**Kick-off memo: four-jaw self-centring lathe chuck**

Toolrooms, repair shops and training centres keep asking us for a hand-tightened chuck that centres round, square and octagonal stock without setting each jaw. We plan 2,000 a year. It is a mid-priced industrial product: cost matters, but accuracy and life come first.

**Fits**
- Spindle nose to ISO 702-2 size 6 (D1-6): taper 106.375 mm at the face, 7°7'30" a side; 181 mm flange; six 22.2 mm studs on a 133.35 mm circle. The 25.4 mm cams sit 23.8 mm from the flange, 13.8° round from their studs. Allow 15 kN of pull from each cam.
- Customers' own soft jaws to ASME B5.8, 8 in medium duty: 7.94 mm tongue, 12.7 mm cross slot, 3/8-16 UNC screws 44.45 mm apart.

**Work**
- Bar from 8 to 80 mm, gripped from outside without re-fitting the jaws. Rings from 50 mm bore, gripped from inside. Discs up to 180 mm; re-fitting the jaws is allowed here.
- 55 mm bar must pass through.
- Total static grip of at least 30 kN, reached by one turner with the key supplied and no more than 550 N at each hand. The grip must hold once the key is out.
- 3,000 rpm, balanced to G6.3.
- Run-out on a test bar no more than 0.05 mm.
- 3,000 tightenings at full torque.

**Limits**
- 25 kg without the key, so that one person can lift it.
- 140 mm from spindle flange to jaw tips.
- Everything inside a 270 mm circle at any gripping position, to clear the lathe's guard.

**Surroundings**
Coolant, chips and daily use. The customer greases it weekly and must be able to open it for cleaning with hex keys.

**Making it**
We are a workholding maker with our own turning, milling, gear cutting, broaching, grinding, heat treatment and balancing. Outside suppliers offer castings, forgings, sintered parts, cut plate, springs, mouldings, plating and standard hardware.

**Design reasoning**

**What the brief loads**

Bar from 8 to 80 mm means 36 mm of jaw travel. The 30 kN of grip is 7.5 kN a jaw; I size for 12 kN, which a greased chuck gives at the torque that a dry one needs. That force acts about 23 mm in front of the face, while the drive pushes the jaw about 21 mm behind it. Each jaw therefore sees 12 kN × 44 mm = 530 N m of tipping. A ring on the highest step is gripped about 36 mm in front, which makes it 12 kN × 57 mm = 680 N m. I take 192 N m at the key.

**A spiral, because of the stroke**

Sliding wedges could also move four jaws together. At a 15° slope, 36 mm of jaw travel needs 36 / tan 15° = 134 mm of slide. A chord 50 mm from the axis of a 200 mm body is only 173 mm long, which leaves 39 mm for the slide itself. The wedge loses.

A scroll with a 9 mm pitch gives any stroke the jaws are long enough for. Its lead angle is steepest at the inner end, atan(9 / (2π × 49)) = 1.7°. Friction holds that with the key out, so no lock is needed.

**Why 200 mm across**

A 160 mm body would be smaller than the 181 mm flange and leave about 2 mm outside the studs. A 250 mm body of the same 84 mm thickness weighs about 30 kg as a plain bored disc. At 200 mm that disc weighs 18.8 kg. The bore is 61 mm.

**Where to split the body**

The scroll has to go in from behind, so the body needs a joint. The two key pinions lie 53.5 mm behind the face in 32 mm seats. A joint behind those seats would leave 84 − 69.5 = 14.5 mm for the rear half, less than the 15.5 mm depth of the taper socket. I split the body through the pinion axes. The rear half is then 30.5 mm thick at the rim, and 38 mm where the stud holes go in.

The price is that each pinion seat is half in one piece and half in the other. They must be finished in line with the halves bolted together, and the halves stay a pair. A 154 mm spigot, 0.01 mm tight, and one dowel bring them back to place.

**Pinion and crown**

Ten pinion teeth drive 50 on the back of the scroll, module 3, so one key turn moves a jaw 9 / 5 = 1.8 mm. At 20° pressure angle ten teeth would be undercut; at 30° the limit is 2 / sin² 30° = 8 teeth.

At the middle of the face the pinion's pitch radius is 12.8 mm, so the teeth carry 192 / 0.0128 = 15 kN. I estimate 1,100 MPa at the pinion's root and up to 2,630 MPa of contact pressure. Even for few full tightenings, ISO 6336 allows case-hardened teeth only about 1.6 × 1,500 = 2,400 MPa of contact pressure, so the teeth must become wider or larger. Both gears are case-hardened 16MnCr5.

The teeth also push the pinion out of the rim with 15 × tan 30° × sin 11.3° = 1.7 kN. A half ring in a groove takes this. It is turned into the rear body's groove before the halves are closed, and the front body then covers its ends. The pinion's head runs in a slotted 100Cr6 sleeve that the two halves nip, and its 12 mm pilot runs in the rear body.

**Jaws that stay on the spiral**

Each master jaw has seven teeth, which keeps at least two on the full thread over 43 mm of travel. With six, a jaw would hang on a single tooth at one end of the stroke, either on bar when wide open or in a ring when fully closed. Two teeth share 12 kN, and each sees 6,000 × 2.65 / (21.7 × 4.4² / 6) = about 230 MPa in bending.

The spiral moves out a quarter pitch between jaws, so the four master jaws differ. One to four dots match each to its guideway.

Ribs in the guideways take the tipping. At full opening about 48 mm of guide is left. With a ring on the highest step the edge load is 6 × 680,000 / 48² = 1,770 N/mm over two ribs, or about 310 MPa on their 2.85 mm of contact. The front body is therefore 42CrMo4, induction hardened there.

The top jaws carry the tongue-and-groove joint, and their steps face outward for rings. Turned end for end, the same steps grip discs.

**Making 2,000 a year**

- **Bodies and scroll:** drop-forged blanks, then turned and milled. In the front body the scroll pocket and bore alone would be 4.6 kg of chips from a solid slug. The forgings need draft and grinding stock. The guideways run out at both ends so that a T-slot cutter can pass.
- **Pinions, sleeves, studs and key:** turned. The pinion needs chip room under its broached socket.
- **Jaws:** milled from bar, case hardened and ground, with run-out grooves for the wheel.
- **Half rings:** laser-cut 3 mm plate.
- **Bought:** cap screws, the dowel and a press-in ball oiler.

**Putting it together**

1. Press in the dowel, bolt the bare halves together and finish the pinion seats. Part and wash them.
2. Press the oiler into the front body and lower the greased scroll onto the hub.
3. Slide each pinion, with its sleeve and half ring, into the rear body from the rim. Half a turn of the sleeve takes the ring into its groove.
4. Close the halves with six M8 screws from behind and four M6 from the face.
5. Wind in the master jaws in the order of their dots, then fit top jaws, studs and lock screws.
6. Mount the chuck by its taper, preload the jaws from the marked pinion and grind their gripping faces.

**Check against the brief**

- **Spindle mount:** met, to the standard's sizes. At 15 kN a stud's 13.7 mm neck carries 102 MPa in plain tension, and about 760 MPa if the cam pulls at the stud's very edge, which 42CrMo4 at 35 HRC still holds with a yield of about 900 MPa.
- **Soft jaws:** joint sizes met, with a shortfall in thread depth. The master jaws are tapped 17 mm deep where the standard has 19.3, so customers' screws must not reach deeper. A screw that bottoms leaves the top jaw loose. The jaws are too low for more thread, so this stays open: they must grow 2.3 mm, for which the 140 mm length has room, or the buyer must agree to a limit in the manual.
- **Bar 8 to 80 mm:** met, about 5 to 90 mm. Square and octagonal stock too: the four noses, 90° apart, meet its flats.
- **Rings from 50 mm:** met, from about 44 mm.
- **Discs to 180 mm:** met, to about 210 mm with the jaws reversed.
- **55 mm bar through:** met, 61 mm bore.
- **30 kN grip:** to be tested, with nothing to spare when dry. At 160 N m I estimate 40 kN at a friction of 0.15 but only 25 kN at 0.20. There are no seals, so coolant can wash the chuck dry. It then needs 160 × 30 / 25 = 192 N m, and the key is rated for that. At a friction of 0.15 this gives 40 × 192 / 160 = 48 kN, or 12 kN a jaw, and fresh grease can give more. Whether 192 N m is enough must be measured on a chuck washed dry, and jaws and guides must be recalculated for the grip measured just after greasing.
- **Hand force:** open until the dry grip is measured. Hands 90 mm wide sit 360 mm apart on the 450 mm handle, so 192 / 0.36 = 530 N each, which is a hard pull and only 3% inside the limit. If a dry chuck needs more than 550 × 0.36 = 198 N m, the handle must be longer. A 360 mm handle would ask for 192 / 0.27 = 710 N. The key's square sees 192,000 / (0.208 × 10.85³) = about 720 MPa in shear and its handle 96,000 / (π × 12³ / 32) = about 570 MPa in bending, which 42CrMo4 at 48 HRC holds, as it yields at about 800 MPa in shear.
- **Grip held without the key:** met, by the 1.7° lead against a friction angle of 5.7° even at 0.10.
- **3,000 rpm, G6.3:** to be tested. Holes in scroll and body offset the spiral and the dowel. A jaw with its screws weighs about 0.54 kg, so at mid-travel it pulls outward with 0.54 × 314² × 0.058 = 3.1 kN. That is a quarter of a greased jaw's 12 kN and two fifths of a dry one's 7.5 kN, and more with the jaws open. Heavy cuts need lower speed, from a chart of remaining grip that must be measured and supplied.
- **Run-out 0.05 mm:** to be tested, and claimed only at the marked pinion.
- **3,000 full tightenings:** not shown. The pinion teeth decide it, with 1,100 MPa at the root and as much as 2,630 MPa of contact pressure against 2,400 allowed. They must be redrawn, then tested at 192 N m.
- **25 kg:** met, 18.6 kg.
- **140 mm length:** met, 84 + 41.5 = 125.5 mm.
- **270 mm circle:** met, about 245 mm with jaws reversed and fully open.
- **Opening with hex keys:** met. With the chuck off the spindle, ten screws come out, and two of the M8 ones push the halves apart in jacking threads.
- **Weekly greasing:** missed in heavy use, when the scroll needs oil through the face oiler every shift. The buyer must say if that will do.
- **Cost:** not costed. The hardened and ground faces and the paired halves are where the money goes.

Two weak spots remain. Only 1.5 mm of wall separates each pinion recess from the taper socket; its stress on the clamped taper must be worked out, and the recess made smaller if it is too high. And nothing stops the jaws outward: beyond the gripping range they wind off the scroll, which helps cleaning but relies on the turner not gripping there. A line on both sides of each master jaw comes out of the rim where the gripping range ends, and the manual must warn never to grip once it shows. That doesn't remove the hazard: an outward stop, removable for cleaning, isn't in the model yet and has to be added.

**Grease that washes out**

The model that follows has nothing to keep grease in the scroll through a week of heavy use. The buyer's answer on that, the soft jaws' thread depth, the pinion teeth, the thin wall, the outward stop, the grip measured dry and freshly greased, the chart of remaining grip, and the tests of balance, run-out and 3,000 tightenings hold up its release.

design.py (build123d, millimetres) builds the pieces and their assembly, and ends with product, the parts list, where each made piece names the folder of its shop programs. Its other words: bodies: what moves as one, the first standing still; joins: how the copies of a body hold; joints: a tree, each at 0 in the pose drawn; stops: copies that meet at the end of a range; couples: gears, screws, belts and cables; order: each copy with the way it comes from, and how far; show: about six seconds of the product at work; stands: false if it is held, hung or bolted down; mounted: what a wall, door or bench holds; comes_out: pulls right out; beside: lies by the product; part_of: the larger machine; yearly: how many are made in a year; spec: the ratings, loads, sizes and flows of such a product; turn: leaves its place by turning.

FILE: design.py
"""Four-jaw self-centring scroll chuck, 200 mm, with two-piece jaws and a camlock D1-6 mount."""
from math import atan2, cos, hypot, pi, radians, sin, tan

from build123d import *


# Body. Depths are measured back from the face.
BODY_D, BORE_D = 200, 61
SPLIT, RIM_END, HUB_END, BORE_END = 53.5, 75.5, 40, 57.5
RIM_CHAMFER, BORE_CHAMFER, BORE_SEAM, EDGE = 2, 1.5, 1, 0.5
BODY_H, BACK_D = 84, 191
HUB_D, HUB_LEAD, POCKET_D, POCKET_FLOOR = 98, 1, 152, 19
REGISTER_D, REGISTER_DEPTH, SPIGOT_H, SPIGOT_RELIEF, BOSS_D = 154, 9, 7.5, 2, 104
REAR_H, BOSS_H = BODY_H - SPLIT, SPLIT - HUB_END
PLAY, JOURNAL_PLAY, TIGHT, NIP = 0.03, 0.04, 0.01, 0.03  # on hub and guides; round the pinions; on the spigot; on the sleeves
JAW_ANGLES = (180, 270, 360, 450)  # in the order in which the spiral's outer end picks the jaws up
SLOT_W, SLOT_DEPTH, SLOT_CHAMFER = 22, 24, 0.8
RIB_GAP, RIB_FRONT, RIB_BACK = 16, 4, 14
OILER_D, OILER_R, OILER_ANGLE = 6, 45, 219
OILER_H, OILER_PRESS_D, OILER_SEAT, OIL_WAY_D, OIL_WAY_DEPTH = 7, 5.96, 8, 5.8, 15
OIL_GROOVE_D, OIL_GROOVE_R, OIL_GROOVE_L = 4, 48.5, 30  # from the oil way along the hub to the gear pocket
DOT_D, DOT_PITCH, SLOT_DOTS_FROM = 1.6, 3, 81  # one to four dots pair each master jaw with its guideway
MARK_D, MARK_DEPTH, MARK_AT = 3.5, 0.25, 18  # a ring beside the pinion with which the chuck is tightened when its jaws are ground

# Screws and dowel between the two halves
TAP_DRILL = {6: 5, 8: 6.8, 9.525: 8, 16: 14.5}
INNER_D, INNER_CBORE, INNER_SUNK, INNER_R, INNER_FIRST, INNER_N = 6, 10.5, 6.5, 41.5, 60, 4
INNER_L, INNER_CLEAR, INNER_TAP, INNER_DRILL = 45, 6.4, 14, 17
OUTER_D, OUTER_CBORE, OUTER_SUNK, OUTER_R, OUTER_FIRST, OUTER_N = 8, 14, 11, 86.5, 45, 6
OUTER_L, OUTER_CLEAR, OUTER_TAP, OUTER_DRILL = 30, 9, 13, 17
JACK_FIRST, JACK_N = 15, 2  # threads in which two outer screws push the halves apart
DOWEL_D, DOWEL_L, DOWEL_PROUD, DOWEL_R, DOWEL_ANGLE = 8, 20, 10, 89, 75
DOWEL_PRESS_D, DOWEL_SLIP_D, DOWEL_DRILL_D, DOWEL_REAM, DOWEL_DRILL = 7.98, 8.03, 7.8, 11, 13
BODY_BALANCE_D, BODY_BALANCE_DEPTH, BODY_BALANCE_ANGLE = 8, 6, 0  # offsets dowel holes, oil way and the jaws' stagger

# Camlock mount, ISO 702-2 size 6 (D1-6)
TAPER_D, TAPER_ANGLE, TAPER_DEPTH, TAPER_CHAMFER = 106.375, 7.125, 15.5, 0.8
STUD_R, STUD_FIRST, STUD_N = 133.35 / 2, 52, 6
STUD_D, STUD_BODY, STUD_SUNK, STUD_CHAMFER = 22.2, 49, 6.5, 2.5
STUD_THREAD, STUD_PITCH, STUD_THREAD_L, STUD_NECK_D, STUD_NECK_L = 16, 1.5, 21, 13.7, 3
STUD_SEAT_D, STUD_SEAT_DEPTH, STUD_TAP, STUD_DRILL = 22.5, 8.5, 31.5, 34
DATUM_W, DATUM_DEPTH = 1, 0.4  # the ring on a stud that is set flush with the chuck's back
CAM_ANGLE, CAM_AT = 13.8, 23.8  # the spindle's radial cams, from their studs and from the flange
NOTCH_R, FLUTE_R, FLUTE_L = 12.7, 8, 27  # the notch takes a 1 in cam
LOCK_D, LOCK_L, LOCK_CBORE, LOCK_ANGLE, LOCK_TAP, LOCK_DRILL = 8, 10, 14, 13.5, 21, 24.5
LOCK_OFFSET = 2 * STUD_R * sin(radians(LOCK_ANGLE / 2))

# Bevel drive. Places along a pinion are measured from the chuck's axis.
PINION_ANGLES = (135, 315)
MODULE, PINION_TEETH, CROWN_TEETH, TEETH_FROM, TEETH_D = 3, 10, 50, 53, 31.5  # the pinion's tips are turned off to pass its seat
PRESSURE_ANGLE, SHIFT = radians(30), 0.9  # both spare the roots and flanks of so few teeth
PINION_ADDENDUM, CROWN_ADDENDUM, BACKLASH, CROWN_ROOT_R = 3.25, 1.85, 0.2, 1
ROLL_FROM, ROLL_TO, EASE_OFF = 15, 50, 0.035  # the involute is eased at tip and root to roll on the scroll's flat flanks
CONE_L, PINION_CONE = MODULE * hypot(PINION_TEETH, CROWN_TEETH) / 2, atan2(PINION_TEETH, CROWN_TEETH)
CROWN_CONE = pi / 2 - PINION_CONE
PINION_HALF_GAP, CROWN_HALF_GAP = ((pi * MODULE + BACKLASH) / 4 + x * tan(PRESSURE_ANGLE) for x in (-SHIFT, SHIFT))
PINION_TIP_SLOPE, CROWN_TIP_SLOPE = (tan(PINION_CONE + atan2(a, CONE_L)) for a in (PINION_ADDENDUM, -CROWN_ADDENDUM))
HEAD_D, HEAD_TOP, SLEEVE_D, SLEEVE_CHAMFER, SEAT_CHAMFER = 28, 98, 32, 0.3, 2
HEAD_FROM, NECK_D, NECK_FROM, SEAT_FLOOR = 80, 22, 75, 53.5
TOE_RECESS_D, TOE_FLOOR = 27, 51.5  # a seat steps down round the pinion's small end, to keep clear of the taper socket
SHOULDER_D, SHOULDER_FROM, PILOT_D, PILOT_FROM = 15, 52, 12, 42
HEAD_R, PILOT_R = (HEAD_D - NIP - JOURNAL_PLAY) / 2, (PILOT_D - JOURNAL_PLAY) / 2  # the nip closes a sleeve's bore by as much
PILOT_DRILL_D, PILOT_DEPTH, PILOT_DRILL = 11.7, 10.5, 12
KEY_SQUARE, SOCKET_MOUTH = 11, 16.5
SOCKET_DEPTH, SOCKET_DRILL_D, SOCKET_DRILL = 13, 11.3, 15
RING_AT, RING_T, RING_ID, RING_OD, RING_PLAY = 89, 3, 23, 38, 0.3
RING_SLOT, SLEEVE_L = RING_T + RING_PLAY, HEAD_TOP - HEAD_FROM

# Key
KEY_PLAY, KEY_TIP_D, KEY_TIP_L, KEY_NECK_L, KEY_D, KEY_L = 0.15, 14, 15, 25, 22, 120
HANDLE_D, HANDLE_L, HANDLE_AT, HANDLE_TIGHT, KEY_CHAMFER = 12, 450, 104, 0.02, 1
KEY_LIES_AT, KEY_LIES_TURNED = (90, 380), 55

# Scroll. Heights are measured forward from the split.
# Spiral and bore are ground in one holding after hardening, and so are the teeth and the joint of a master jaw
SCROLL_D, SCROLL_PITCH, SPIRAL_W, END_PLAY = 150, 9, 4.4, 0.2
SPIRAL_FROM, SPIRAL_SWEEP, SPIRAL_STEP = 49, 1040, 40
SCROLL_BALANCE_D, SCROLL_BALANCE_DEPTH, SCROLL_BALANCE_Z = 5, 17.5, 24.5  # holes in the rim offset the spiral
SCROLL_BALANCE_ANGLES = [PINION_ANGLES[0] + (i + 0.5) * 360 / CROWN_TEETH for i in range(5, 10)]  # each under a bevel tooth
SCROLL_FRONT, SCROLL_BACK = SPLIT - POCKET_FLOOR - END_PLAY / 2, BOSS_H + END_PLAY / 2
SPIRAL_FLOOR = SPLIT - SLOT_DEPTH

# Jaws. Places along a jaw are measured outward from the middle of its cross slot.
# Noses, risers, pads and tails are ground last, about the axis of the taper, in the assembled chuck with its jaws preloaded
# Each top jaw is then stamped with the number of its master
JAW_AT, JAW_SEAT, NOSE, NOSE_FLAT = 62.2, 4, -38.5, 4.5
NOSE_STOCK, BACK_TAPER = 0.2, 0.04  # unloaded, a nose falls back from its tip by as much as the jaw tilts when it grips
MASTER_W, MASTER_END = 21.7, 33.5
RUNOUT_W, RUNOUT_DEPTH = 2.7, 0.4  # for the grinding wheel beside tongue, tenon and guide web
TOOTH_ROOT, TOOTH_TIP, TOOTH_T, JAW_TEETH = 18.7, 23.6, 4.4, 7
TOOTH_HOLLOW_R, TOOTH_ROUND_R, TOOTH_LEAN = 80, 44, SCROLL_PITCH / (2 * pi)
TOP_W, TAIL, JAW_CHAMFER = 25.4, 36.5, 0.4
LOW_STEP, MID_STEP, TOP_STEP, PAD_H = 16.5, 26.5, 37.5, 0.8
STEPS = [(MID_STEP, -20.7, -16.1, -4.5), (LOW_STEP, 7.5, 12.5, 24.5)]  # height; places of the riser, the relief's edge and the pad
JAW_LEVELS = [TOP_STEP, MID_STEP + PAD_H, MID_STEP, LOW_STEP + PAD_H, LOW_STEP]
STEP_ARC_R, RISER_HOLLOW, RELIEF_DEPTH = 55, 0.9, 1.5
SERRATION_PITCH, SERRATION_DEPTH, SERRATION_ANGLE = 5, 2, 60
NOSE_SERRATIONS = [(NOSE, 8 + i * SERRATION_PITCH) for i in range(6)]
STEP_SERRATIONS = [(TAIL, 7 + i * SERRATION_PITCH) for i in range(2)] + [(riser, step + 6.5) for step, riser, _, _ in STEPS]
MASTER_SERRATIONS = [(NOSE, -3 - i * SERRATION_PITCH) for i in range(3)]
CLOSING = JAW_AT + NOSE - NOSE_FLAT / 2
OPENING, WINDING_OFF = 21.5, 32.5  # the grip ends with two teeth of each jaw on the full thread; the spiral lets go of jaw 4
LIMIT_W, LIMIT_DEPTH, LIMIT_H = 1, 0.3, 4  # lines on a master jaw's sides, below the ribs, that leave the rim where the grip ends
LIMIT_AT = ((BODY_D / 2)**2 - (SLOT_W / 2)**2)**0.5 - JAW_AT - OPENING
NOSE_LINE = [(JAW_AT + NOSE + BACK_TAPER, -TOOTH_ROOT), (JAW_AT + NOSE, JAW_SEAT + TOP_STEP)]  # radius and height above the face

# Tongue and groove jaw joint, ASME B5.8, 8 in medium duty, with 3/8-16 UNC screws
TONGUE_W, TONGUE_H, GROOVE_DEPTH = 7.94, 3.1, 3.6
CROSS_W, CROSS_DEPTH, TENON_H, JOINT_PLAY = 12.7, 4.2, 3.1, 0.02
JAW_SCREW_SPAN, JAW_SCREW_D, JAW_SCREW_PITCH, JAW_CBORE = 44.45, 9.525, 25.4 / 16, 16.5
JAW_SCREW_XS = (-JAW_SCREW_SPAN / 2, JAW_SCREW_SPAN / 2)
JAW_SCREW_SEATS, JAW_SCREW_LS = (15.8, 6.3), (28.575, 19.05)
JAW_CLEAR, JAW_TAP, JAW_DRILL = 10.5, 17, 19.5  # these master jaws are too low for the standard's 19.3 of thread

UP, DOWN = (Align.CENTER, Align.CENTER, Align.MIN), (Align.CENTER, Align.CENTER, Align.MAX)


def polar(r, angle):
    return r * cos(radians(angle)), r * sin(radians(angle))


def circle_of(r, first, n):
    return [polar(r, first + i * 360 / n) for i in range(n)]


INNERS, OUTERS = circle_of(INNER_R, INNER_FIRST, INNER_N), circle_of(OUTER_R, OUTER_FIRST, OUTER_N)
STUDS, LOCKS = circle_of(STUD_R, STUD_FIRST, STUD_N), circle_of(STUD_R, STUD_FIRST - LOCK_ANGLE, STUD_N)
JACKS, DOWEL_AT, BALANCE_AT = circle_of(OUTER_R, JACK_FIRST, JACK_N), polar(DOWEL_R, DOWEL_ANGLE), polar(OUTER_R, BODY_BALANCE_ANGLE)
OILER_AT, OIL_GROOVE_AT = polar(OILER_R, OILER_ANGLE), polar(OIL_GROOVE_R, OILER_ANGLE)
SLOT_DOTS = [polar(SLOT_DOTS_FROM + i * DOT_PITCH, a) for n, a in enumerate(JAW_ANGLES, 1) for i in range(n)]


def radial(angle):
    """A frame with z outward at this angle, and x toward the chuck's face."""
    return Plane((0, 0, 0), x_dir=(0, 0, 1), z_dir=(*polar(1, angle), 0)).location


RADIALS = [radial(a) for a in PINION_ANGLES]


def from_behind(places, z):
    return Locations(*[Pos(*p, z) * Rot(X=180) for p in places])


def turned(profile):
    with BuildPart() as part:
        with BuildSketch(Plane.XZ):
            with BuildLine():
                Polyline(profile, close=True)
            make_face()
        revolve(axis=Axis.Z)
    return part.part


def blind_hole(drill_d, drill_depth, *mouths, point=140):
    """A hole down from z = 0 that ends in the drill's point; each mouth is a wider (diameter, depth), the widest first."""
    profile, z = [(0, 0)], 0
    for d, depth in (*mouths, (drill_d, drill_depth)):
        profile += [(d / 2, z), (d / 2, z := -depth)]
    return turned(profile + [(0, z - drill_d / 2 / tan(radians(point / 2)))])


def pinion_seat():
    r, rim = SLEEVE_D / 2, BODY_D / 2
    return turned([(0, SEAT_FLOOR), (r, SEAT_FLOOR), (r, rim - SEAT_CHAMFER), (r + SEAT_CHAMFER, rim), (0, rim)])


def involute(roll):
    """A point of a pinion's flank on the back cone, from the middle of the gap at the pitch line, and the flank's slope there."""
    pitch_r, roll = CONE_L * tan(PINION_CONE), radians(roll)
    r = pitch_r * cos(PRESSURE_ANGLE) / cos(roll)
    rolled = tan(roll) - tan(PRESSURE_ANGLE)
    angle = PINION_HALF_GAP / pitch_r + rolled - roll + PRESSURE_ANGLE + EASE_OFF * rolled**2
    return r * sin(angle), r * cos(angle) - pitch_r, roll + angle


def pinion_gap(k):
    """The flank and the depth of the round root, at the share k of the cone's length."""
    x, y, slope = involute(ROLL_FROM)
    flank = [involute(roll)[:2] for roll in range(ROLL_FROM, ROLL_TO + 1, 5)]
    return [(u * k, v * k) for u, v in flank], k * (y + x * tan(slope) - x / cos(slope))


def crown_gap(k):
    """The same for the scroll, whose flanks are flat."""
    vee = -k * CROWN_HALF_GAP / tan(PRESSURE_ANGLE)
    centre = vee + CROWN_ROOT_R / sin(PRESSURE_ANGLE)
    flank = [((y - vee) * tan(PRESSURE_ANGLE), y) for y in (centre - CROWN_ROOT_R * sin(PRESSURE_ANGLE), MODULE)]
    return flank, centre - CROWN_ROOT_R


def tooth_gap(section, cone):
    """One gap of a straight bevel gear about z, with its apex at the origin."""
    along = Vector(sin(cone), 0, cos(cone))
    with BuildPart() as gap:
        for k in ((TEETH_FROM - 1) / CONE_L, 1.03):
            flank, root = section(k)
            with BuildSketch(Plane(along * CONE_L * k, x_dir=(0, -1, 0), z_dir=along)):
                with BuildLine():
                    right, left = Spline(flank), Spline([(-x, y) for x, y in flank])
                    ThreePointArc(left @ 0, (0, root), right @ 0)
                    Polyline(left @ 1, left @ 1 + (0, 1), right @ 1 + (0, 1), right @ 1)
                make_face()
        loft(ruled=True)
    return gap.part


def spiral(angle, offset=0):
    """A point on the middle of the scroll's thread, or offset outward from it."""
    return polar(SPIRAL_FROM + SCROLL_PITCH * angle / 360 + offset, angle)


def jaw_teeth(number):
    """The middles of a master jaw's teeth; each jaw's stand a quarter pitch beyond those of the one before."""
    first = SPIRAL_FROM + SCROLL_PITCH * (JAW_ANGLES[number - 1] / 360 - 2.5) - JAW_AT
    return [first + i * SCROLL_PITCH for i in range(JAW_TEETH)]


def jaw_dots(number):
    """Across the tip of the outermost tooth."""
    return [(jaw_teeth(number)[-1], (i - (number - 1) / 2) * DOT_PITCH) for i in range(number)]


def jaw_outline(width, end, pointed, stock=0):
    """A jaw seen from the front before its nose is ground: nose and the top jaw's tail are bevelled at 45 degrees; stock is left on the tail."""
    bevel = (width - NOSE_FLAT) / 2
    tail = [(end - bevel, width / 2), (end + stock, NOSE_FLAT / 2 - stock)] if pointed else [(end, width / 2)]
    side = [(NOSE - NOSE_STOCK, NOSE_FLAT / 2 - NOSE_STOCK), (NOSE + bevel, width / 2), *tail]
    return [(x, -y) for x, y in side] + side[::-1]


def nose_bore(seat):
    """What the wheel takes off the noses of both jaws in one pass; seat is the height of the jaw's origin above the face."""
    (back_r, back), (tip_r, tip) = NOSE_LINE
    return Pos(-JAW_AT, 0, -seat) * Rot(Z=180) * turned([(0, back - 1), (back_r, back - 1), *NOSE_LINE, (0, tip)])


def serrations(places, way):
    """V grooves across gripping faces; way is 1 where they go in toward +x."""
    half = (SERRATION_DEPTH + 1) * tan(radians(SERRATION_ANGLE / 2))
    with BuildPart() as grooves:
        with BuildSketch(Plane.XZ):
            for x, z in places:
                Polygon((x - way, z + way * half), (x - way, z - way * half), (x + way * SERRATION_DEPTH, z), align=None)
        extrude(amount=TOP_W, both=True)
    return grooves.part


def make_front_body():
    rim, bore, register, pocket, hub = BODY_D / 2, BORE_D / 2, REGISTER_D / 2, POCKET_D / 2, (HUB_D - PLAY) / 2
    blank = turned([(bore + BORE_CHAMFER, 0), (rim - RIM_CHAMFER, 0), (rim, -RIM_CHAMFER), (rim, EDGE - SPLIT), (rim - EDGE, -SPLIT),
                    (register + EDGE, -SPLIT), (register, EDGE - SPLIT), (register, REGISTER_DEPTH - SPLIT), (pocket, REGISTER_DEPTH - SPLIT),
                    (pocket, -POCKET_FLOOR), (hub, -POCKET_FLOOR), (hub, HUB_LEAD - HUB_END), (hub - HUB_LEAD, -HUB_END),
                    (bore + BORE_SEAM, -HUB_END), (bore, BORE_SEAM - HUB_END), (bore, -BORE_CHAMFER)])
    guideway = [(SLOT_W / 2, -SLOT_DEPTH), (SLOT_W / 2, -RIB_BACK), (RIB_GAP / 2, -RIB_BACK), (RIB_GAP / 2, -RIB_FRONT),
                (SLOT_W / 2, -RIB_FRONT), (SLOT_W / 2, -SLOT_CHAMFER), (SLOT_W / 2 + SLOT_CHAMFER, 0)]
    with BuildPart() as body:
        add(blank)
        with BuildSketch(Plane.XZ, Plane.YZ):
            Polygon(*guideway, *[(-y, z) for y, z in guideway[::-1]], align=None)
        extrude(amount=BODY_D, both=True, mode=Mode.SUBTRACT)
        with Locations(*INNERS):
            CounterBoreHole(INNER_CLEAR / 2, INNER_CBORE / 2, INNER_SUNK)
            Cone(INNER_CBORE / 2, INNER_CBORE / 2 + EDGE, EDGE, align=DOWN, mode=Mode.SUBTRACT)
        with Locations(*[(*p, -SLOT_DEPTH) for p in SLOT_DOTS]):
            Cone(0, DOT_D / 2, DOT_D / 2, align=DOWN, mode=Mode.SUBTRACT)
        with Locations(OILER_AT):
            add(blind_hole(OIL_WAY_D, OIL_WAY_DEPTH, (OILER_PRESS_D, OILER_SEAT)), mode=Mode.SUBTRACT)
        with from_behind([OIL_GROOVE_AT], -HUB_END):
            add(blind_hole(OIL_GROOVE_D, OIL_GROOVE_L), mode=Mode.SUBTRACT)
        with from_behind(OUTERS, -SPLIT):
            add(blind_hole(TAP_DRILL[OUTER_D], OUTER_DRILL, (OUTER_D, OUTER_TAP)), mode=Mode.SUBTRACT)
        with from_behind([DOWEL_AT], -SPLIT):
            add(blind_hole(DOWEL_DRILL_D, DOWEL_DRILL, (DOWEL_SLIP_D, DOWEL_REAM)), mode=Mode.SUBTRACT)
        with Locations(*[Pos(Z=-SPLIT) * place for place in RADIALS]):
            add(pinion_seat(), mode=Mode.SUBTRACT)
        with Locations(RADIALS[0] * Pos(-MARK_AT, 0, rim)):
            add(turned([(MARK_D / 2 - MARK_DEPTH, 0), (MARK_D / 2, -MARK_DEPTH), (MARK_D / 2 + MARK_DEPTH, 0)]), mode=Mode.SUBTRACT)
    return body.part


TAPER_SMALL_R = TAPER_D / 2 - TAPER_DEPTH * tan(radians(TAPER_ANGLE))
TAPER_MOUTH = [(TAPER_D / 2 + TAPER_CHAMFER, -REAR_H), (TAPER_D / 2 - TAPER_CHAMFER * tan(radians(TAPER_ANGLE)), TAPER_CHAMFER - REAR_H)]
FLARE = BODY_H - TAPER_DEPTH - BORE_END


def make_rear_body():
    rim, bore, spigot, floor = BODY_D / 2, BORE_D / 2, (REGISTER_D + TIGHT) / 2, TAPER_DEPTH - REAR_H
    blank = turned([(bore + BORE_SEAM, BOSS_H), (BOSS_D / 2, BOSS_H), (BOSS_D / 2, SPIGOT_H), (spigot - EDGE, SPIGOT_H), (spigot, SPIGOT_H - EDGE),
                    (spigot, SPIGOT_RELIEF), (spigot - RUNOUT_DEPTH, SPIGOT_RELIEF), (spigot - RUNOUT_DEPTH, 0),
                    (rim - EDGE, 0), (rim, -EDGE), (rim, SPLIT - RIM_END), (BACK_D / 2, -REAR_H), *TAPER_MOUTH,
                    (TAPER_SMALL_R, floor), (bore + FLARE, floor), (bore, floor + FLARE), (bore, BOSS_H - BORE_SEAM)])
    with BuildPart() as body:
        add(blank)
        with from_behind(OUTERS, -REAR_H):
            CounterBoreHole(OUTER_CLEAR / 2, OUTER_CBORE / 2, OUTER_SUNK)
        with from_behind(JACKS, -REAR_H):
            CounterBoreHole(OUTER_D / 2, OUTER_CBORE / 2, OUTER_SUNK)
        with from_behind([BALANCE_AT], -REAR_H):
            add(blind_hole(BODY_BALANCE_D, BODY_BALANCE_DEPTH), mode=Mode.SUBTRACT)
        with from_behind(STUDS, -REAR_H):
            add(blind_hole(TAP_DRILL[STUD_THREAD], STUD_DRILL, (STUD_SEAT_D, STUD_SEAT_DEPTH), (STUD_THREAD, STUD_TAP)), mode=Mode.SUBTRACT)
        with from_behind(LOCKS, -REAR_H):
            add(blind_hole(TAP_DRILL[LOCK_D], LOCK_DRILL, (LOCK_CBORE, STUD_SEAT_DEPTH), (LOCK_D, LOCK_TAP)), mode=Mode.SUBTRACT)
        with Locations(*[(*p, BOSS_H) for p in INNERS]):
            add(blind_hole(TAP_DRILL[INNER_D], INNER_DRILL, (INNER_D, INNER_TAP)), mode=Mode.SUBTRACT)
        with Locations(DOWEL_AT):
            add(blind_hole(DOWEL_DRILL_D, DOWEL_DRILL, (DOWEL_PRESS_D, DOWEL_REAM)), mode=Mode.SUBTRACT)
        with Locations(*RADIALS):
            add(pinion_seat(), mode=Mode.SUBTRACT)
            with Locations((0, 0, RING_AT)):
                Cylinder(RING_OD / 2 + RING_PLAY, RING_SLOT, mode=Mode.SUBTRACT)
            with Locations((0, 0, TOE_FLOOR)):
                add(blind_hole(PILOT_DRILL_D, PILOT_DRILL, (PILOT_D, PILOT_DEPTH)), mode=Mode.SUBTRACT)
        with BuildSketch(*[Plane(place).offset(TOE_FLOOR) for place in RADIALS]):
            SlotCenterPoint((BOSS_H / 2, 0), (BOSS_H, 0), TOE_RECESS_D)
        extrude(amount=SEAT_FLOOR - TOE_FLOOR, mode=Mode.SUBTRACT)
    return body.part


def make_scroll():
    rim, bore = SCROLL_D / 2, HUB_D / 2
    blank = turned([(bore, SPIRAL_FLOOR - 2 * EDGE), (bore + EDGE, SPIRAL_FLOOR - EDGE), (bore + EDGE, SCROLL_FRONT), (rim, SCROLL_FRONT),
                    (rim, rim * CROWN_TIP_SLOPE), (TEETH_FROM, TEETH_FROM * CROWN_TIP_SLOPE),
                    (TEETH_FROM, SCROLL_BACK), (bore + EDGE, SCROLL_BACK), (bore, SCROLL_BACK + EDGE)])
    gap = tooth_gap(crown_gap, CROWN_CONE)
    with BuildPart() as scroll:
        add(blank)
        with BuildSketch(Plane.XY.offset(SPIRAL_FLOOR)):
            Circle(SCROLL_D)
            with BuildLine():
                for offset in (-SPIRAL_W / 2, SPIRAL_W / 2):
                    for a in range(0, SPIRAL_SWEEP, SPIRAL_STEP):
                        ThreePointArc([spiral(a + SPIRAL_STEP * k, offset) for k in (0, 0.5, 1)])
                for a in (0, SPIRAL_SWEEP):
                    Line(spiral(a, -SPIRAL_W / 2), spiral(a, SPIRAL_W / 2))
            make_face(mode=Mode.SUBTRACT)
        extrude(amount=SLOT_DEPTH, dir=(0, 0, 1), mode=Mode.SUBTRACT)
        with PolarLocations(0, CROWN_TEETH, PINION_ANGLES[0]):
            add(gap, mode=Mode.SUBTRACT)
        with Locations(*[radial(a) * Pos(SCROLL_BALANCE_Z, 0, rim) for a in SCROLL_BALANCE_ANGLES]):
            add(blind_hole(SCROLL_BALANCE_D, SCROLL_BALANCE_DEPTH, point=118), mode=Mode.SUBTRACT)
    return scroll.part


def make_pinion():
    head, pilot, groove = HEAD_R, PILOT_R, RING_ID / 2 - RING_PLAY
    blank = turned([(0, HEAD_TOP), (head - EDGE, HEAD_TOP), (head, HEAD_TOP - EDGE),
                    (head, RING_AT + RING_SLOT / 2), (groove, RING_AT + RING_SLOT / 2), (groove, RING_AT - RING_SLOT / 2), (head, RING_AT - RING_SLOT / 2),
                    (head, HEAD_FROM), (NECK_D / 2, HEAD_FROM), (NECK_D / 2, NECK_FROM), (TEETH_D / 2, NECK_FROM), (TEETH_D / 2, TEETH_D / 2 / PINION_TIP_SLOPE),
                    (TEETH_FROM * PINION_TIP_SLOPE, TEETH_FROM), (SHOULDER_D / 2, TEETH_FROM), (SHOULDER_D / 2, SHOULDER_FROM),
                    (pilot, SHOULDER_FROM), (pilot, PILOT_FROM + EDGE), (pilot - EDGE, PILOT_FROM), (0, PILOT_FROM)])
    gap = tooth_gap(pinion_gap, PINION_CONE)
    with BuildPart() as pinion:
        add(blank)
        with PolarLocations(0, PINION_TEETH, 180 / PINION_TEETH):
            add(gap, mode=Mode.SUBTRACT)
        with Locations((0, 0, HEAD_TOP)):
            add(blind_hole(SOCKET_DRILL_D, SOCKET_DRILL), mode=Mode.SUBTRACT)
            Cone(0, SOCKET_MOUTH / 2, SOCKET_MOUTH / 2, align=DOWN, mode=Mode.SUBTRACT)
            Box(KEY_SQUARE, KEY_SQUARE, SOCKET_DEPTH, align=DOWN, mode=Mode.SUBTRACT)
    return pinion.part


def make_sleeve():
    with BuildPart() as sleeve:
        with BuildSketch():
            Circle((SLEEVE_D + NIP) / 2)
            Circle(HEAD_D / 2, mode=Mode.SUBTRACT)
        extrude(amount=SLEEVE_L)
        chamfer(sleeve.edges().filter_by(GeomType.CIRCLE), SLEEVE_CHAMFER)
        with Locations((0, 0, RING_AT - HEAD_FROM)):
            Box(SLEEVE_D, 2 * SLEEVE_D, RING_SLOT, align=(Align.MIN, Align.CENTER, Align.CENTER), mode=Mode.SUBTRACT)
    return sleeve.part


def make_half_ring():
    with BuildPart() as ring:
        with BuildSketch():
            Circle(RING_OD / 2)
            Circle(RING_ID / 2, mode=Mode.SUBTRACT)
            # It lies in the rear body, and the front body closes over its ends
            with Locations((RING_PLAY, 0)):
                Rectangle(RING_OD, 2 * RING_OD, align=(Align.MAX, Align.CENTER), mode=Mode.SUBTRACT)
        extrude(amount=RING_T)
    return ring.part


TONGUE_Y, TENON_X = (TONGUE_W - JOINT_PLAY) / 2, (CROSS_W - JOINT_PLAY) / 2
WEB_Y, GUIDE_LOW, GUIDE_HIGH = (RIB_GAP - PLAY) / 2, -RIB_BACK - PLAY / 2, PLAY / 2 - RIB_FRONT


def make_master_jaw(number):
    outline = jaw_outline(MASTER_W, MASTER_END, pointed=False)
    with BuildPart() as jaw:
        with BuildSketch(Plane.XY.offset(-TOOTH_ROOT)):
            Polygon(*outline, align=None)
        extrude(amount=TOOTH_ROOT + JAW_SEAT + TONGUE_H)
        # Crescent teeth: the round flank suits the spiral's innermost turn, the hollow flank its outermost
        for x in jaw_teeth(number):
            with BuildSketch(Plane.XY.offset(-TOOTH_TIP)):
                Polygon(*outline, align=None)
                with Locations((x + TOOTH_T / 2 - TOOTH_ROUND_R, TOOTH_LEAN)):
                    Circle(TOOTH_ROUND_R, mode=Mode.INTERSECT)
                with Locations((x - TOOTH_T / 2 - TOOTH_HOLLOW_R, TOOTH_LEAN)):
                    Circle(TOOTH_HOLLOW_R, mode=Mode.SUBTRACT)
        extrude(amount=TOOTH_TIP - TOOTH_ROOT)
        # Seats beside the tongue, and grooves for the guide ribs
        with BuildSketch(Plane.YZ):
            with Locations((TONGUE_Y, JAW_SEAT)):
                Rectangle(MASTER_W, 2 * TONGUE_H, align=Align.MIN)
                Rectangle(RUNOUT_W, RUNOUT_DEPTH, align=(Align.MIN, Align.MAX))
            with Locations((WEB_Y, GUIDE_LOW)):
                Rectangle(MASTER_W, GUIDE_HIGH - GUIDE_LOW, align=Align.MIN)
            with Locations((WEB_Y, GUIDE_LOW), (WEB_Y, GUIDE_HIGH - RUNOUT_W)):
                Rectangle(RUNOUT_DEPTH, RUNOUT_W, align=(Align.MAX, Align.MIN))
            mirror(about=Plane.YZ)
        extrude(amount=BODY_D, both=True, mode=Mode.SUBTRACT)
        with Locations((0, 0, JAW_SEAT - CROSS_DEPTH)):
            Box(CROSS_W, TOP_W, TOP_W, align=UP, mode=Mode.SUBTRACT)
        with Locations(*[(x, 0, JAW_SEAT) for x in JAW_SCREW_XS]):
            add(blind_hole(TAP_DRILL[JAW_SCREW_D], JAW_DRILL, (JAW_SCREW_D, JAW_TAP)), mode=Mode.SUBTRACT)
            Cylinder(JAW_CLEAR / 2, 2 * TONGUE_H, align=UP, mode=Mode.SUBTRACT)
        with Locations(*[(*p, -TOOTH_TIP) for p in jaw_dots(number)]):
            Cone(DOT_D / 2, 0, DOT_D / 2, align=UP, mode=Mode.SUBTRACT)
        with Locations(*[(LIMIT_AT, y, -RIB_BACK) for y in (-MASTER_W / 2, MASTER_W / 2)]):
            Box(LIMIT_W, 2 * LIMIT_DEPTH, 2 * LIMIT_H, align=(Align.MAX, Align.CENTER, Align.CENTER), mode=Mode.SUBTRACT)
        add(nose_bore(0), mode=Mode.SUBTRACT)
        add(serrations(MASTER_SERRATIONS, 1), mode=Mode.SUBTRACT)
    return jaw.part


def make_top_jaw():
    with BuildPart() as jaw:
        with BuildSketch():
            Polygon(*jaw_outline(TOP_W, TAIL, pointed=True), align=None)
        extrude(amount=TOP_STEP)
        for step, riser, relief, pad in STEPS:
            with BuildPart(mode=Mode.SUBTRACT):
                # A riser is round to grip in a bore, and hollow in the middle to grip a disc when the jaw is reversed
                with BuildSketch(Plane.XY.offset(step - RELIEF_DEPTH)):
                    Rectangle(2 * TAIL + 2, TOP_W + 2)
                    with Locations((-JAW_AT, 0)):
                        Circle(JAW_AT + riser, mode=Mode.SUBTRACT)
                    with Locations((riser - RISER_HOLLOW + STEP_ARC_R, 0)):
                        Circle(STEP_ARC_R)
                extrude(amount=TOP_STEP)
                with Locations((relief + STEP_ARC_R, 0, step - RELIEF_DEPTH)):
                    Cone(STEP_ARC_R + RELIEF_DEPTH, STEP_ARC_R, RELIEF_DEPTH, align=UP, mode=Mode.SUBTRACT)
                with Locations((pad + STEP_ARC_R, 0, step)):
                    Cylinder(STEP_ARC_R, PAD_H, align=UP, mode=Mode.SUBTRACT)
        long_edges = jaw.edges().filter_by(GeomType.LINE).filter_by(lambda e: e.length > NOSE_FLAT and abs(e.center().Y) > NOSE_FLAT)
        chamfer(long_edges.filter_by(lambda e: min(abs((e @ 0).Z + (e @ 1).Z - 2 * z) for z in JAW_LEVELS) < 0.01), JAW_CHAMFER)
        Box(2 * TENON_X, TOP_W, TENON_H, align=DOWN)
        with GridLocations(2 * TENON_X + RUNOUT_W, 0, 2, 1):
            Box(RUNOUT_W, TOP_W, RUNOUT_DEPTH, align=UP, mode=Mode.SUBTRACT)
        with Locations((0, 0, GROOVE_DEPTH)):
            Box(BODY_D, TONGUE_W, TOP_W, align=DOWN, mode=Mode.SUBTRACT)
        for x, seat in zip(JAW_SCREW_XS, JAW_SCREW_SEATS):
            with Locations((x, 0, TOP_STEP)):
                CounterBoreHole(JAW_CLEAR / 2, JAW_CBORE / 2, TOP_STEP - seat)
        add(nose_bore(JAW_SEAT), mode=Mode.SUBTRACT)
        add(serrations(NOSE_SERRATIONS, 1), mode=Mode.SUBTRACT)
        add(serrations(STEP_SERRATIONS, -1), mode=Mode.SUBTRACT)
    return jaw.part


NOTCH_X, NOTCH_Z, NOTCH_TURN = -STUD_R * sin(radians(CAM_ANGLE)), STUD_SUNK + CAM_AT, CAM_ANGLE + LOCK_ANGLE / 2
FLUTE_X = LOCK_OFFSET - LOCK_CBORE / 2 + FLUTE_R


def make_stud():
    body, neck, thread = STUD_D / 2, STUD_NECK_D / 2, STUD_THREAD / 2
    blank = turned([(0, STUD_BODY), (body - STUD_CHAMFER, STUD_BODY), (body, STUD_BODY - STUD_CHAMFER), (body, 0), (neck, 0), (neck, -STUD_NECK_L),
                    (thread, -STUD_NECK_L), (thread, STUD_PITCH - STUD_THREAD_L), (thread - STUD_PITCH, -STUD_THREAD_L), (0, -STUD_THREAD_L)])
    with BuildPart() as stud:
        add(blank)
        with BuildSketch(Plane.XY.offset(STUD_SUNK)):
            Circle(STUD_D)
            Circle(body - DATUM_DEPTH, mode=Mode.SUBTRACT)
        extrude(amount=DATUM_W / 2, both=True, mode=Mode.SUBTRACT)
        with Locations(Rot(Z=-NOTCH_TURN) * Pos(NOTCH_X, 0, NOTCH_Z)):
            Cylinder(NOTCH_R, STUD_D, rotation=(90, 0, 0), mode=Mode.SUBTRACT)
        with Locations((FLUTE_X, 0, FLUTE_L)):
            Cylinder(FLUTE_R, FLUTE_L, align=DOWN, mode=Mode.SUBTRACT)
            Sphere(FLUTE_R, mode=Mode.SUBTRACT)
    return stud.part


KEY_FLAT, KEY_RUNOUT_R = (KEY_SQUARE - KEY_PLAY) / 2, 5
KEY_PROFILE = [(KEY_TIP_D / 2 - KEY_CHAMFER, 0), (KEY_TIP_D / 2, KEY_CHAMFER), (KEY_TIP_D / 2, KEY_NECK_L), (KEY_D / 2, KEY_NECK_L + KEY_D - KEY_TIP_D),
               (KEY_D / 2, KEY_L - KEY_CHAMFER), (KEY_D / 2 - KEY_CHAMFER, KEY_L)]


def make_key_shank():
    with BuildPart() as shank:
        add(turned([(0, 0), *KEY_PROFILE, (0, KEY_L)]))
        # The four flats of the square run out in a radius
        with BuildSketch(Plane.XZ, Plane.YZ):
            with GridLocations(2 * (KEY_FLAT + KEY_RUNOUT_R), 0, 2, 1):
                SlotCenterPoint((0, 0), (0, KEY_TIP_L), 2 * KEY_RUNOUT_R)
        extrude(amount=KEY_D, both=True, mode=Mode.SUBTRACT)
        with Locations((0, 0, HANDLE_AT)):
            Cylinder((HANDLE_D - HANDLE_TIGHT) / 2, 2 * KEY_D, rotation=(0, 90, 0), mode=Mode.SUBTRACT)
    return shank.part


def make_key_handle():
    with BuildPart() as handle:
        Cylinder(HANDLE_D / 2, HANDLE_L)
        chamfer(handle.edges().filter_by(GeomType.CIRCLE), KEY_CHAMFER)
    return handle.part


def make_cap_screw(d, length, head_d, key):
    with BuildPart() as screw:
        Cylinder(head_d / 2, d, align=UP)
        chamfer(screw.edges().sort_by(Axis.Z)[-1], d / 12)
        Cylinder(d / 2, length, align=DOWN)
        with BuildSketch(Plane.XY.offset(d)):
            RegularPolygon(key / 2, 6, major_radius=False)
        extrude(amount=-0.55 * d, mode=Mode.SUBTRACT)
    return screw.part


def make_dowel():
    with BuildPart() as dowel:
        Cylinder(DOWEL_D / 2, DOWEL_L, align=UP)
        chamfer(dowel.edges().filter_by(GeomType.CIRCLE), EDGE)
    return dowel.part


def make_oiler():
    with BuildPart() as oiler:
        Cylinder(OILER_D / 2, OILER_H, align=DOWN)
        chamfer(oiler.edges().filter_by(GeomType.CIRCLE), 0.3)
        Cylinder(1.3, 0.8, align=DOWN, mode=Mode.SUBTRACT)
        with Locations((0, 0, -1.5)):
            Sphere(1.4)
    return oiler.part


FACE = Pos(Z=BODY_D / 2) * Rot(X=90)
JOINT, BACK = FACE * Pos(Z=-SPLIT), FACE * Pos(Z=-BODY_H)
PINIONS = [JOINT * place for place in RADIALS]
JAWS = [FACE * Rot(Z=a) * Pos(X=JAW_AT) for a in JAW_ANGLES]
KEY = Pos(*KEY_LIES_AT, KEY_D / 2) * Rot(Z=KEY_LIES_TURNED) * Rot(X=90) * Pos(Z=-HANDLE_AT)
FLUTE_ANGLES = [STUD_FIRST + i * 360 / STUD_N - 90 - LOCK_ANGLE / 2 for i in range(STUD_N)]

if __name__ == "__main__":
    pinion, sleeve, half_ring, top_jaw, stud = make_pinion(), make_sleeve(), make_half_ring(), make_top_jaw(), make_stud()
    long_screw, short_screw = (make_cap_screw(JAW_SCREW_D, length, 14.27, 7.94) for length in JAW_SCREW_LS)
    inner_screw, outer_screw = make_cap_screw(INNER_D, INNER_L, 10, 5), make_cap_screw(OUTER_D, OUTER_L, 13, 6)
    lock_screw = make_cap_screw(LOCK_D, LOCK_L, 13, 6)
    assembly = Compound(children=[
        FACE * make_front_body(),  # Front body-1
        JOINT * make_rear_body(),  # Rear body-1
        JOINT * make_scroll(),  # Scroll-1
        *[place * Rot(Z=360 / PINION_TEETH) * pinion for place in PINIONS],  # Pinion
        *[place * Pos(Z=HEAD_FROM) * Rot(Z=180) * sleeve for place in PINIONS],  # Sleeve
        *[place * Pos(Z=RING_AT - RING_T / 2) * Rot(Z=180) * half_ring for place in PINIONS],  # Half ring
        JAWS[0] * make_master_jaw(1),  # Master jaw 1-1
        JAWS[1] * make_master_jaw(2),  # Master jaw 2-1
        JAWS[2] * make_master_jaw(3),  # Master jaw 3-1
        JAWS[3] * make_master_jaw(4),  # Master jaw 4-1
        *[place * Pos(Z=JAW_SEAT) * top_jaw for place in JAWS],  # Top jaw
        *[place * Pos(JAW_SCREW_XS[0], 0, JAW_SEAT + JAW_SCREW_SEATS[0]) * long_screw for place in JAWS],  # Long jaw screw
        *[place * Pos(JAW_SCREW_XS[1], 0, JAW_SEAT + JAW_SCREW_SEATS[1]) * short_screw for place in JAWS],  # Short jaw screw
        *[FACE * Pos(*p, -INNER_SUNK) * inner_screw for p in INNERS],  # Inner screw
        *[BACK * Pos(*p, OUTER_SUNK) * Rot(X=180) * outer_screw for p in OUTERS],  # Outer screw
        *[BACK * Pos(*p, STUD_SUNK) * Rot(Z=a) * Rot(X=180) * stud for p, a in zip(STUDS, FLUTE_ANGLES)],  # Stud
        *[BACK * Pos(*p, STUD_SEAT_DEPTH) * Rot(X=180) * lock_screw for p in LOCKS],  # Lock screw
        JOINT * Pos(*DOWEL_AT, DOWEL_PROUD - DOWEL_L) * make_dowel(),  # Dowel-1
        FACE * Pos(*OILER_AT) * make_oiler(),  # Oiler-1
        KEY * make_key_shank(),  # Key shank-1
        KEY * Pos(Z=HANDLE_AT) * Rot(Y=90) * make_key_handle(),  # Key handle-1
    ])


def outward(angle, length=1):
    x, z = polar(length, angle)
    return [x, 0, z]


def copies(name, n):
    return [f"{name}-{i + 1}" for i in range(n)]


def thread(male, d, pitch, z0, z1, at=(0, 0)):
    return {"male": male, "d": d, "pitch": pitch, "from": [*at, z0], "to": [*at, z1]}


def jaw_screw(inches, length):
    return {"bought": f"socket head cap screw 3/8-16 UNC x {inches}, ASME B18.3", "material": "alloy steel, ASTM A574", "finish": BLACK,
            "threads": [thread(True, JAW_SCREW_D, JAW_SCREW_PITCH, 0, -length)]}


CASE_STEEL, ALLOY_STEEL, BRIGHT, BLACK = "case-hardening steel 16MnCr5", "alloy steel 42CrMo4", "ground steel", "blackened steel"
RATIO = CROWN_TEETH / PINION_TEETH
KEY_DEGREES = 360 * RATIO / SCROLL_PITCH  # for each millimetre that a jaw moves
CLOSED, OPEN, WOUND_OFF = (travel * KEY_DEGREES for travel in (-CLOSING, OPENING, WINDING_OFF))
KEY_TORQUE, JAW_FORCE = 192, 12000
AXIS_AT, FORWARD, BACKWARD = [0, SPLIT, BODY_D / 2], [0, -1, 0], [0, 1, 0]
NUMBERED = list(enumerate(JAW_ANGLES, 1))

product = {
    "name": "Four-jaw self-centring lathe chuck 200 mm, D1-6",
    "yearly": 2000,
    "pieces": {
        "Front body": {"folder": "front_body", "material": ALLOY_STEEL, "finish": BRIGHT},
        "Rear body": {"folder": "rear_body", "material": "steel C45", "finish": BRIGHT,
                      "threads": [thread(False, STUD_THREAD, STUD_PITCH, STUD_SEAT_DEPTH - REAR_H, STUD_TAP - REAR_H, p) for p in STUDS]},
        "Scroll": {"folder": "scroll", "material": CASE_STEEL, "finish": BRIGHT},
        "Pinion": {"folder": "pinion", "material": CASE_STEEL, "finish": BRIGHT},
        "Sleeve": {"folder": "sleeve", "material": "bearing steel 100Cr6", "finish": BRIGHT},
        "Half ring": {"folder": "half_ring", "material": "steel C45", "finish": "steel"},
        **{f"Master jaw {n}": {"folder": f"master_jaw_{n}", "material": CASE_STEEL, "finish": BRIGHT} for n, _ in NUMBERED},
        "Top jaw": {"folder": "top_jaw", "material": CASE_STEEL, "finish": BRIGHT},
        "Stud": {"folder": "stud", "material": ALLOY_STEEL, "finish": BLACK,
                 "threads": [thread(True, STUD_THREAD, STUD_PITCH, -STUD_NECK_L, -STUD_THREAD_L)]},
        "Key shank": {"folder": "key_shank", "material": ALLOY_STEEL, "finish": BLACK},
        "Key handle": {"folder": "key_handle", "material": ALLOY_STEEL, "finish": BLACK},
        "Long jaw screw": jaw_screw("1 1/8", JAW_SCREW_LS[0]),
        "Short jaw screw": jaw_screw("3/4", JAW_SCREW_LS[1]),
        "Inner screw": {"bought": f"ISO4762 M{INNER_D}x{INNER_L}", "finish": BLACK},
        "Outer screw": {"bought": f"ISO4762 M{OUTER_D}x{OUTER_L}", "finish": BLACK},
        "Lock screw": {"bought": f"ISO4762 M{LOCK_D}x{LOCK_L}", "finish": BLACK},
        "Dowel": {"bought": "hardened dowel pin 8 m6 x 20, steel, ISO 8734", "material": "hardened steel, 60 HRC", "finish": BRIGHT, "grams": 7.9},
        "Oiler": {"bought": "press-in ball oiler 6 x 7, DIN 3410 F", "material": "steel", "finish": "zinc steel", "grams": 1},
    },
    "bodies": {
        "body": ["Front body-1", "Rear body-1"], "pinion": ["Pinion-1"], "idler": ["Pinion-2"], "scroll": ["Scroll-1"],
        **{f"jaw {n}": [f"Master jaw {n}-1", f"Top jaw-{n}", f"Long jaw screw-{n}", f"Short jaw screw-{n}"] for n, _ in NUMBERED},
    },
    # A sleeve is oversize in its split seat, so that the body screws nip it as they would a bearing shell
    "joins": [["Oiler-1", "Front body-1", "press"], ["Dowel-1", "Rear body-1", "press"], ["Rear body-1", "Front body-1", "press"],
              *[[sleeve, "Front body-1", "press"] for sleeve in copies("Sleeve", 2)], ["Key handle-1", "Key shank-1", "press"]],
    "joints": [
        # The loose key fits either pinion. From OPEN to WOUND_OFF the jaws only run out for cleaning; then nothing stops them
        {"name": "key", "type": "hinge", "on": "body", "moves": "pinion", "at": AXIS_AT, "axis": outward(PINION_ANGLES[0]), "range": [CLOSED, WOUND_OFF]},
        {"name": "idler", "type": "hinge", "on": "body", "moves": "idler", "at": AXIS_AT, "axis": outward(PINION_ANGLES[1])},
        {"name": "scroll", "type": "hinge", "on": "body", "moves": "scroll", "at": AXIS_AT, "axis": BACKWARD},
        *[{"name": f"jaw {n}", "type": "slide", "on": "body", "moves": f"jaw {n}", "at": list(JAWS[n - 1].position), "axis": outward(a),
           "range": [-CLOSING, WINDING_OFF], "comes_out": True} for n, a in NUMBERED],
    ],
    "couples": [
        {"follows": "scroll", "drive": "key", "ratio": 1 / RATIO, "between": ["Scroll-1", "Pinion-1"]},
        {"follows": "idler", "drive": "scroll", "ratio": RATIO, "between": ["Pinion-2", "Scroll-1"]},
        # The spiral's lead angle is under 2 degrees, so friction keeps the grip
        *[{"follows": f"jaw {n}", "drive": "scroll", "ratio": SCROLL_PITCH / 360, "between": [f"Master jaw {n}-1", "Scroll-1"]} for n, _ in NUMBERED],
    ],
    # All four jaws meet their neighbours at once; one pair is named
    "stops": [{"joint": "key", "at": CLOSED, "between": ["Top jaw-1", "Top jaw-2"]}],
    "order": [
        {"put": ["Front body-1"]},
        {"put": ["Oiler-1"], "from": FORWARD, "travel": 10},
        *[{"put": [f"Master jaw {n}-1"], "from": outward(a), "travel": 85} for n, a in NUMBERED],
        # Hub, spiral, bevel teeth, sleeves and pilot holes are packed with chuck grease
        {"put": ["Scroll-1"], "from": BACKWARD, "travel": 40},
        *[{"group": f"drive {n}", "steps": [
            {"put": [f"Pinion-{n}"]},
            {"put": [f"Sleeve-{n}"], "from": outward(a), "travel": 20},
            {"put": [f"Half ring-{n}"], "from": BACKWARD, "travel": 20}]} for n, a in enumerate(PINION_ANGLES, 1)],
        {"group": "rear", "steps": [
            {"put": ["Rear body-1"]},
            {"put": ["Dowel-1"], "from": FORWARD, "travel": 30},
            # Half a turn of the sleeve takes the half ring into its groove, where it holds the pinion while the halves are closed
            *[{"put": [f"@drive {n}"], "from": outward(a), "travel": 60, "turn": {"at": AXIS_AT, "axis": outward(a), "angle": 180}}
              for n, a in enumerate(PINION_ANGLES, 1)]]},
        {"put": ["@rear"], "from": BACKWARD, "travel": 30},
        {"put": copies("Outer screw", OUTER_N), "from": BACKWARD, "travel": 50},
        {"put": copies("Inner screw", INNER_N), "from": FORWARD, "travel": 60},
        {"put": copies("Top jaw", 4), "from": FORWARD, "travel": 15},
        {"put": copies("Long jaw screw", 4) + copies("Short jaw screw", 4), "from": FORWARD, "travel": 55},
        {"put": copies("Stud", STUD_N), "from": BACKWARD, "travel": 30},
        *[{"put": [f"Lock screw-{n}"], "path": [[0, STUD_SEAT_DEPTH + LOCK_L + 1, 0], outward(a, 8), [0, 45, 0]]} for n, a in enumerate(FLUTE_ANGLES, 1)],
        {"group": "key", "steps": [
            {"put": ["Key shank-1"]},
            {"put": ["Key handle-1"], "from": [*polar(1, KEY_LIES_TURNED), 0], "travel": HANDLE_L / 2 + KEY_D}]},
        {"put": ["@key"], "from": [0, 0, 1], "travel": 30},
    ],
    "show": [{"move": {"key": CLOSED}, "seconds": 2}, {"move": {"key": OPEN}, "seconds": 3}, {"move": {"key": 0}, "seconds": 1.5}],
    # The spindle's cams pull on the six studs and so draw the rear body onto taper and flange
    "stands": False, "mounted": ["Rear body-1"], "part_of": "lathe", "beside": ["Key shank-1", "Key handle-1"],
    "spec": {
        "size": [BODY_D, None, BODY_D], "grams": 20000,
        "mates": [["Rear body-1", "D1-6 chuck"]],
        # Two hands on the key's cross handle give the rated torque; the force is that of each jaw
        "work": [{"drive": "key", "by": "arm", "out": "jaw 1", "travel": CLOSING + OPENING, "newtons": JAW_FORCE, "rated": KEY_TORQUE * 1000}],
        "loads": [{"joint": "key", "newton_metres": KEY_TORQUE},
                  *[{"on": f"Top jaw-{n}", "newtons": JAW_FORCE, "way": outward(a), "at": list((JAWS[n - 1] * Pos(NOSE, 0, JAW_SEAT + TOP_STEP / 2)).position)}
                    for n, a in NUMBERED]],
    },
}
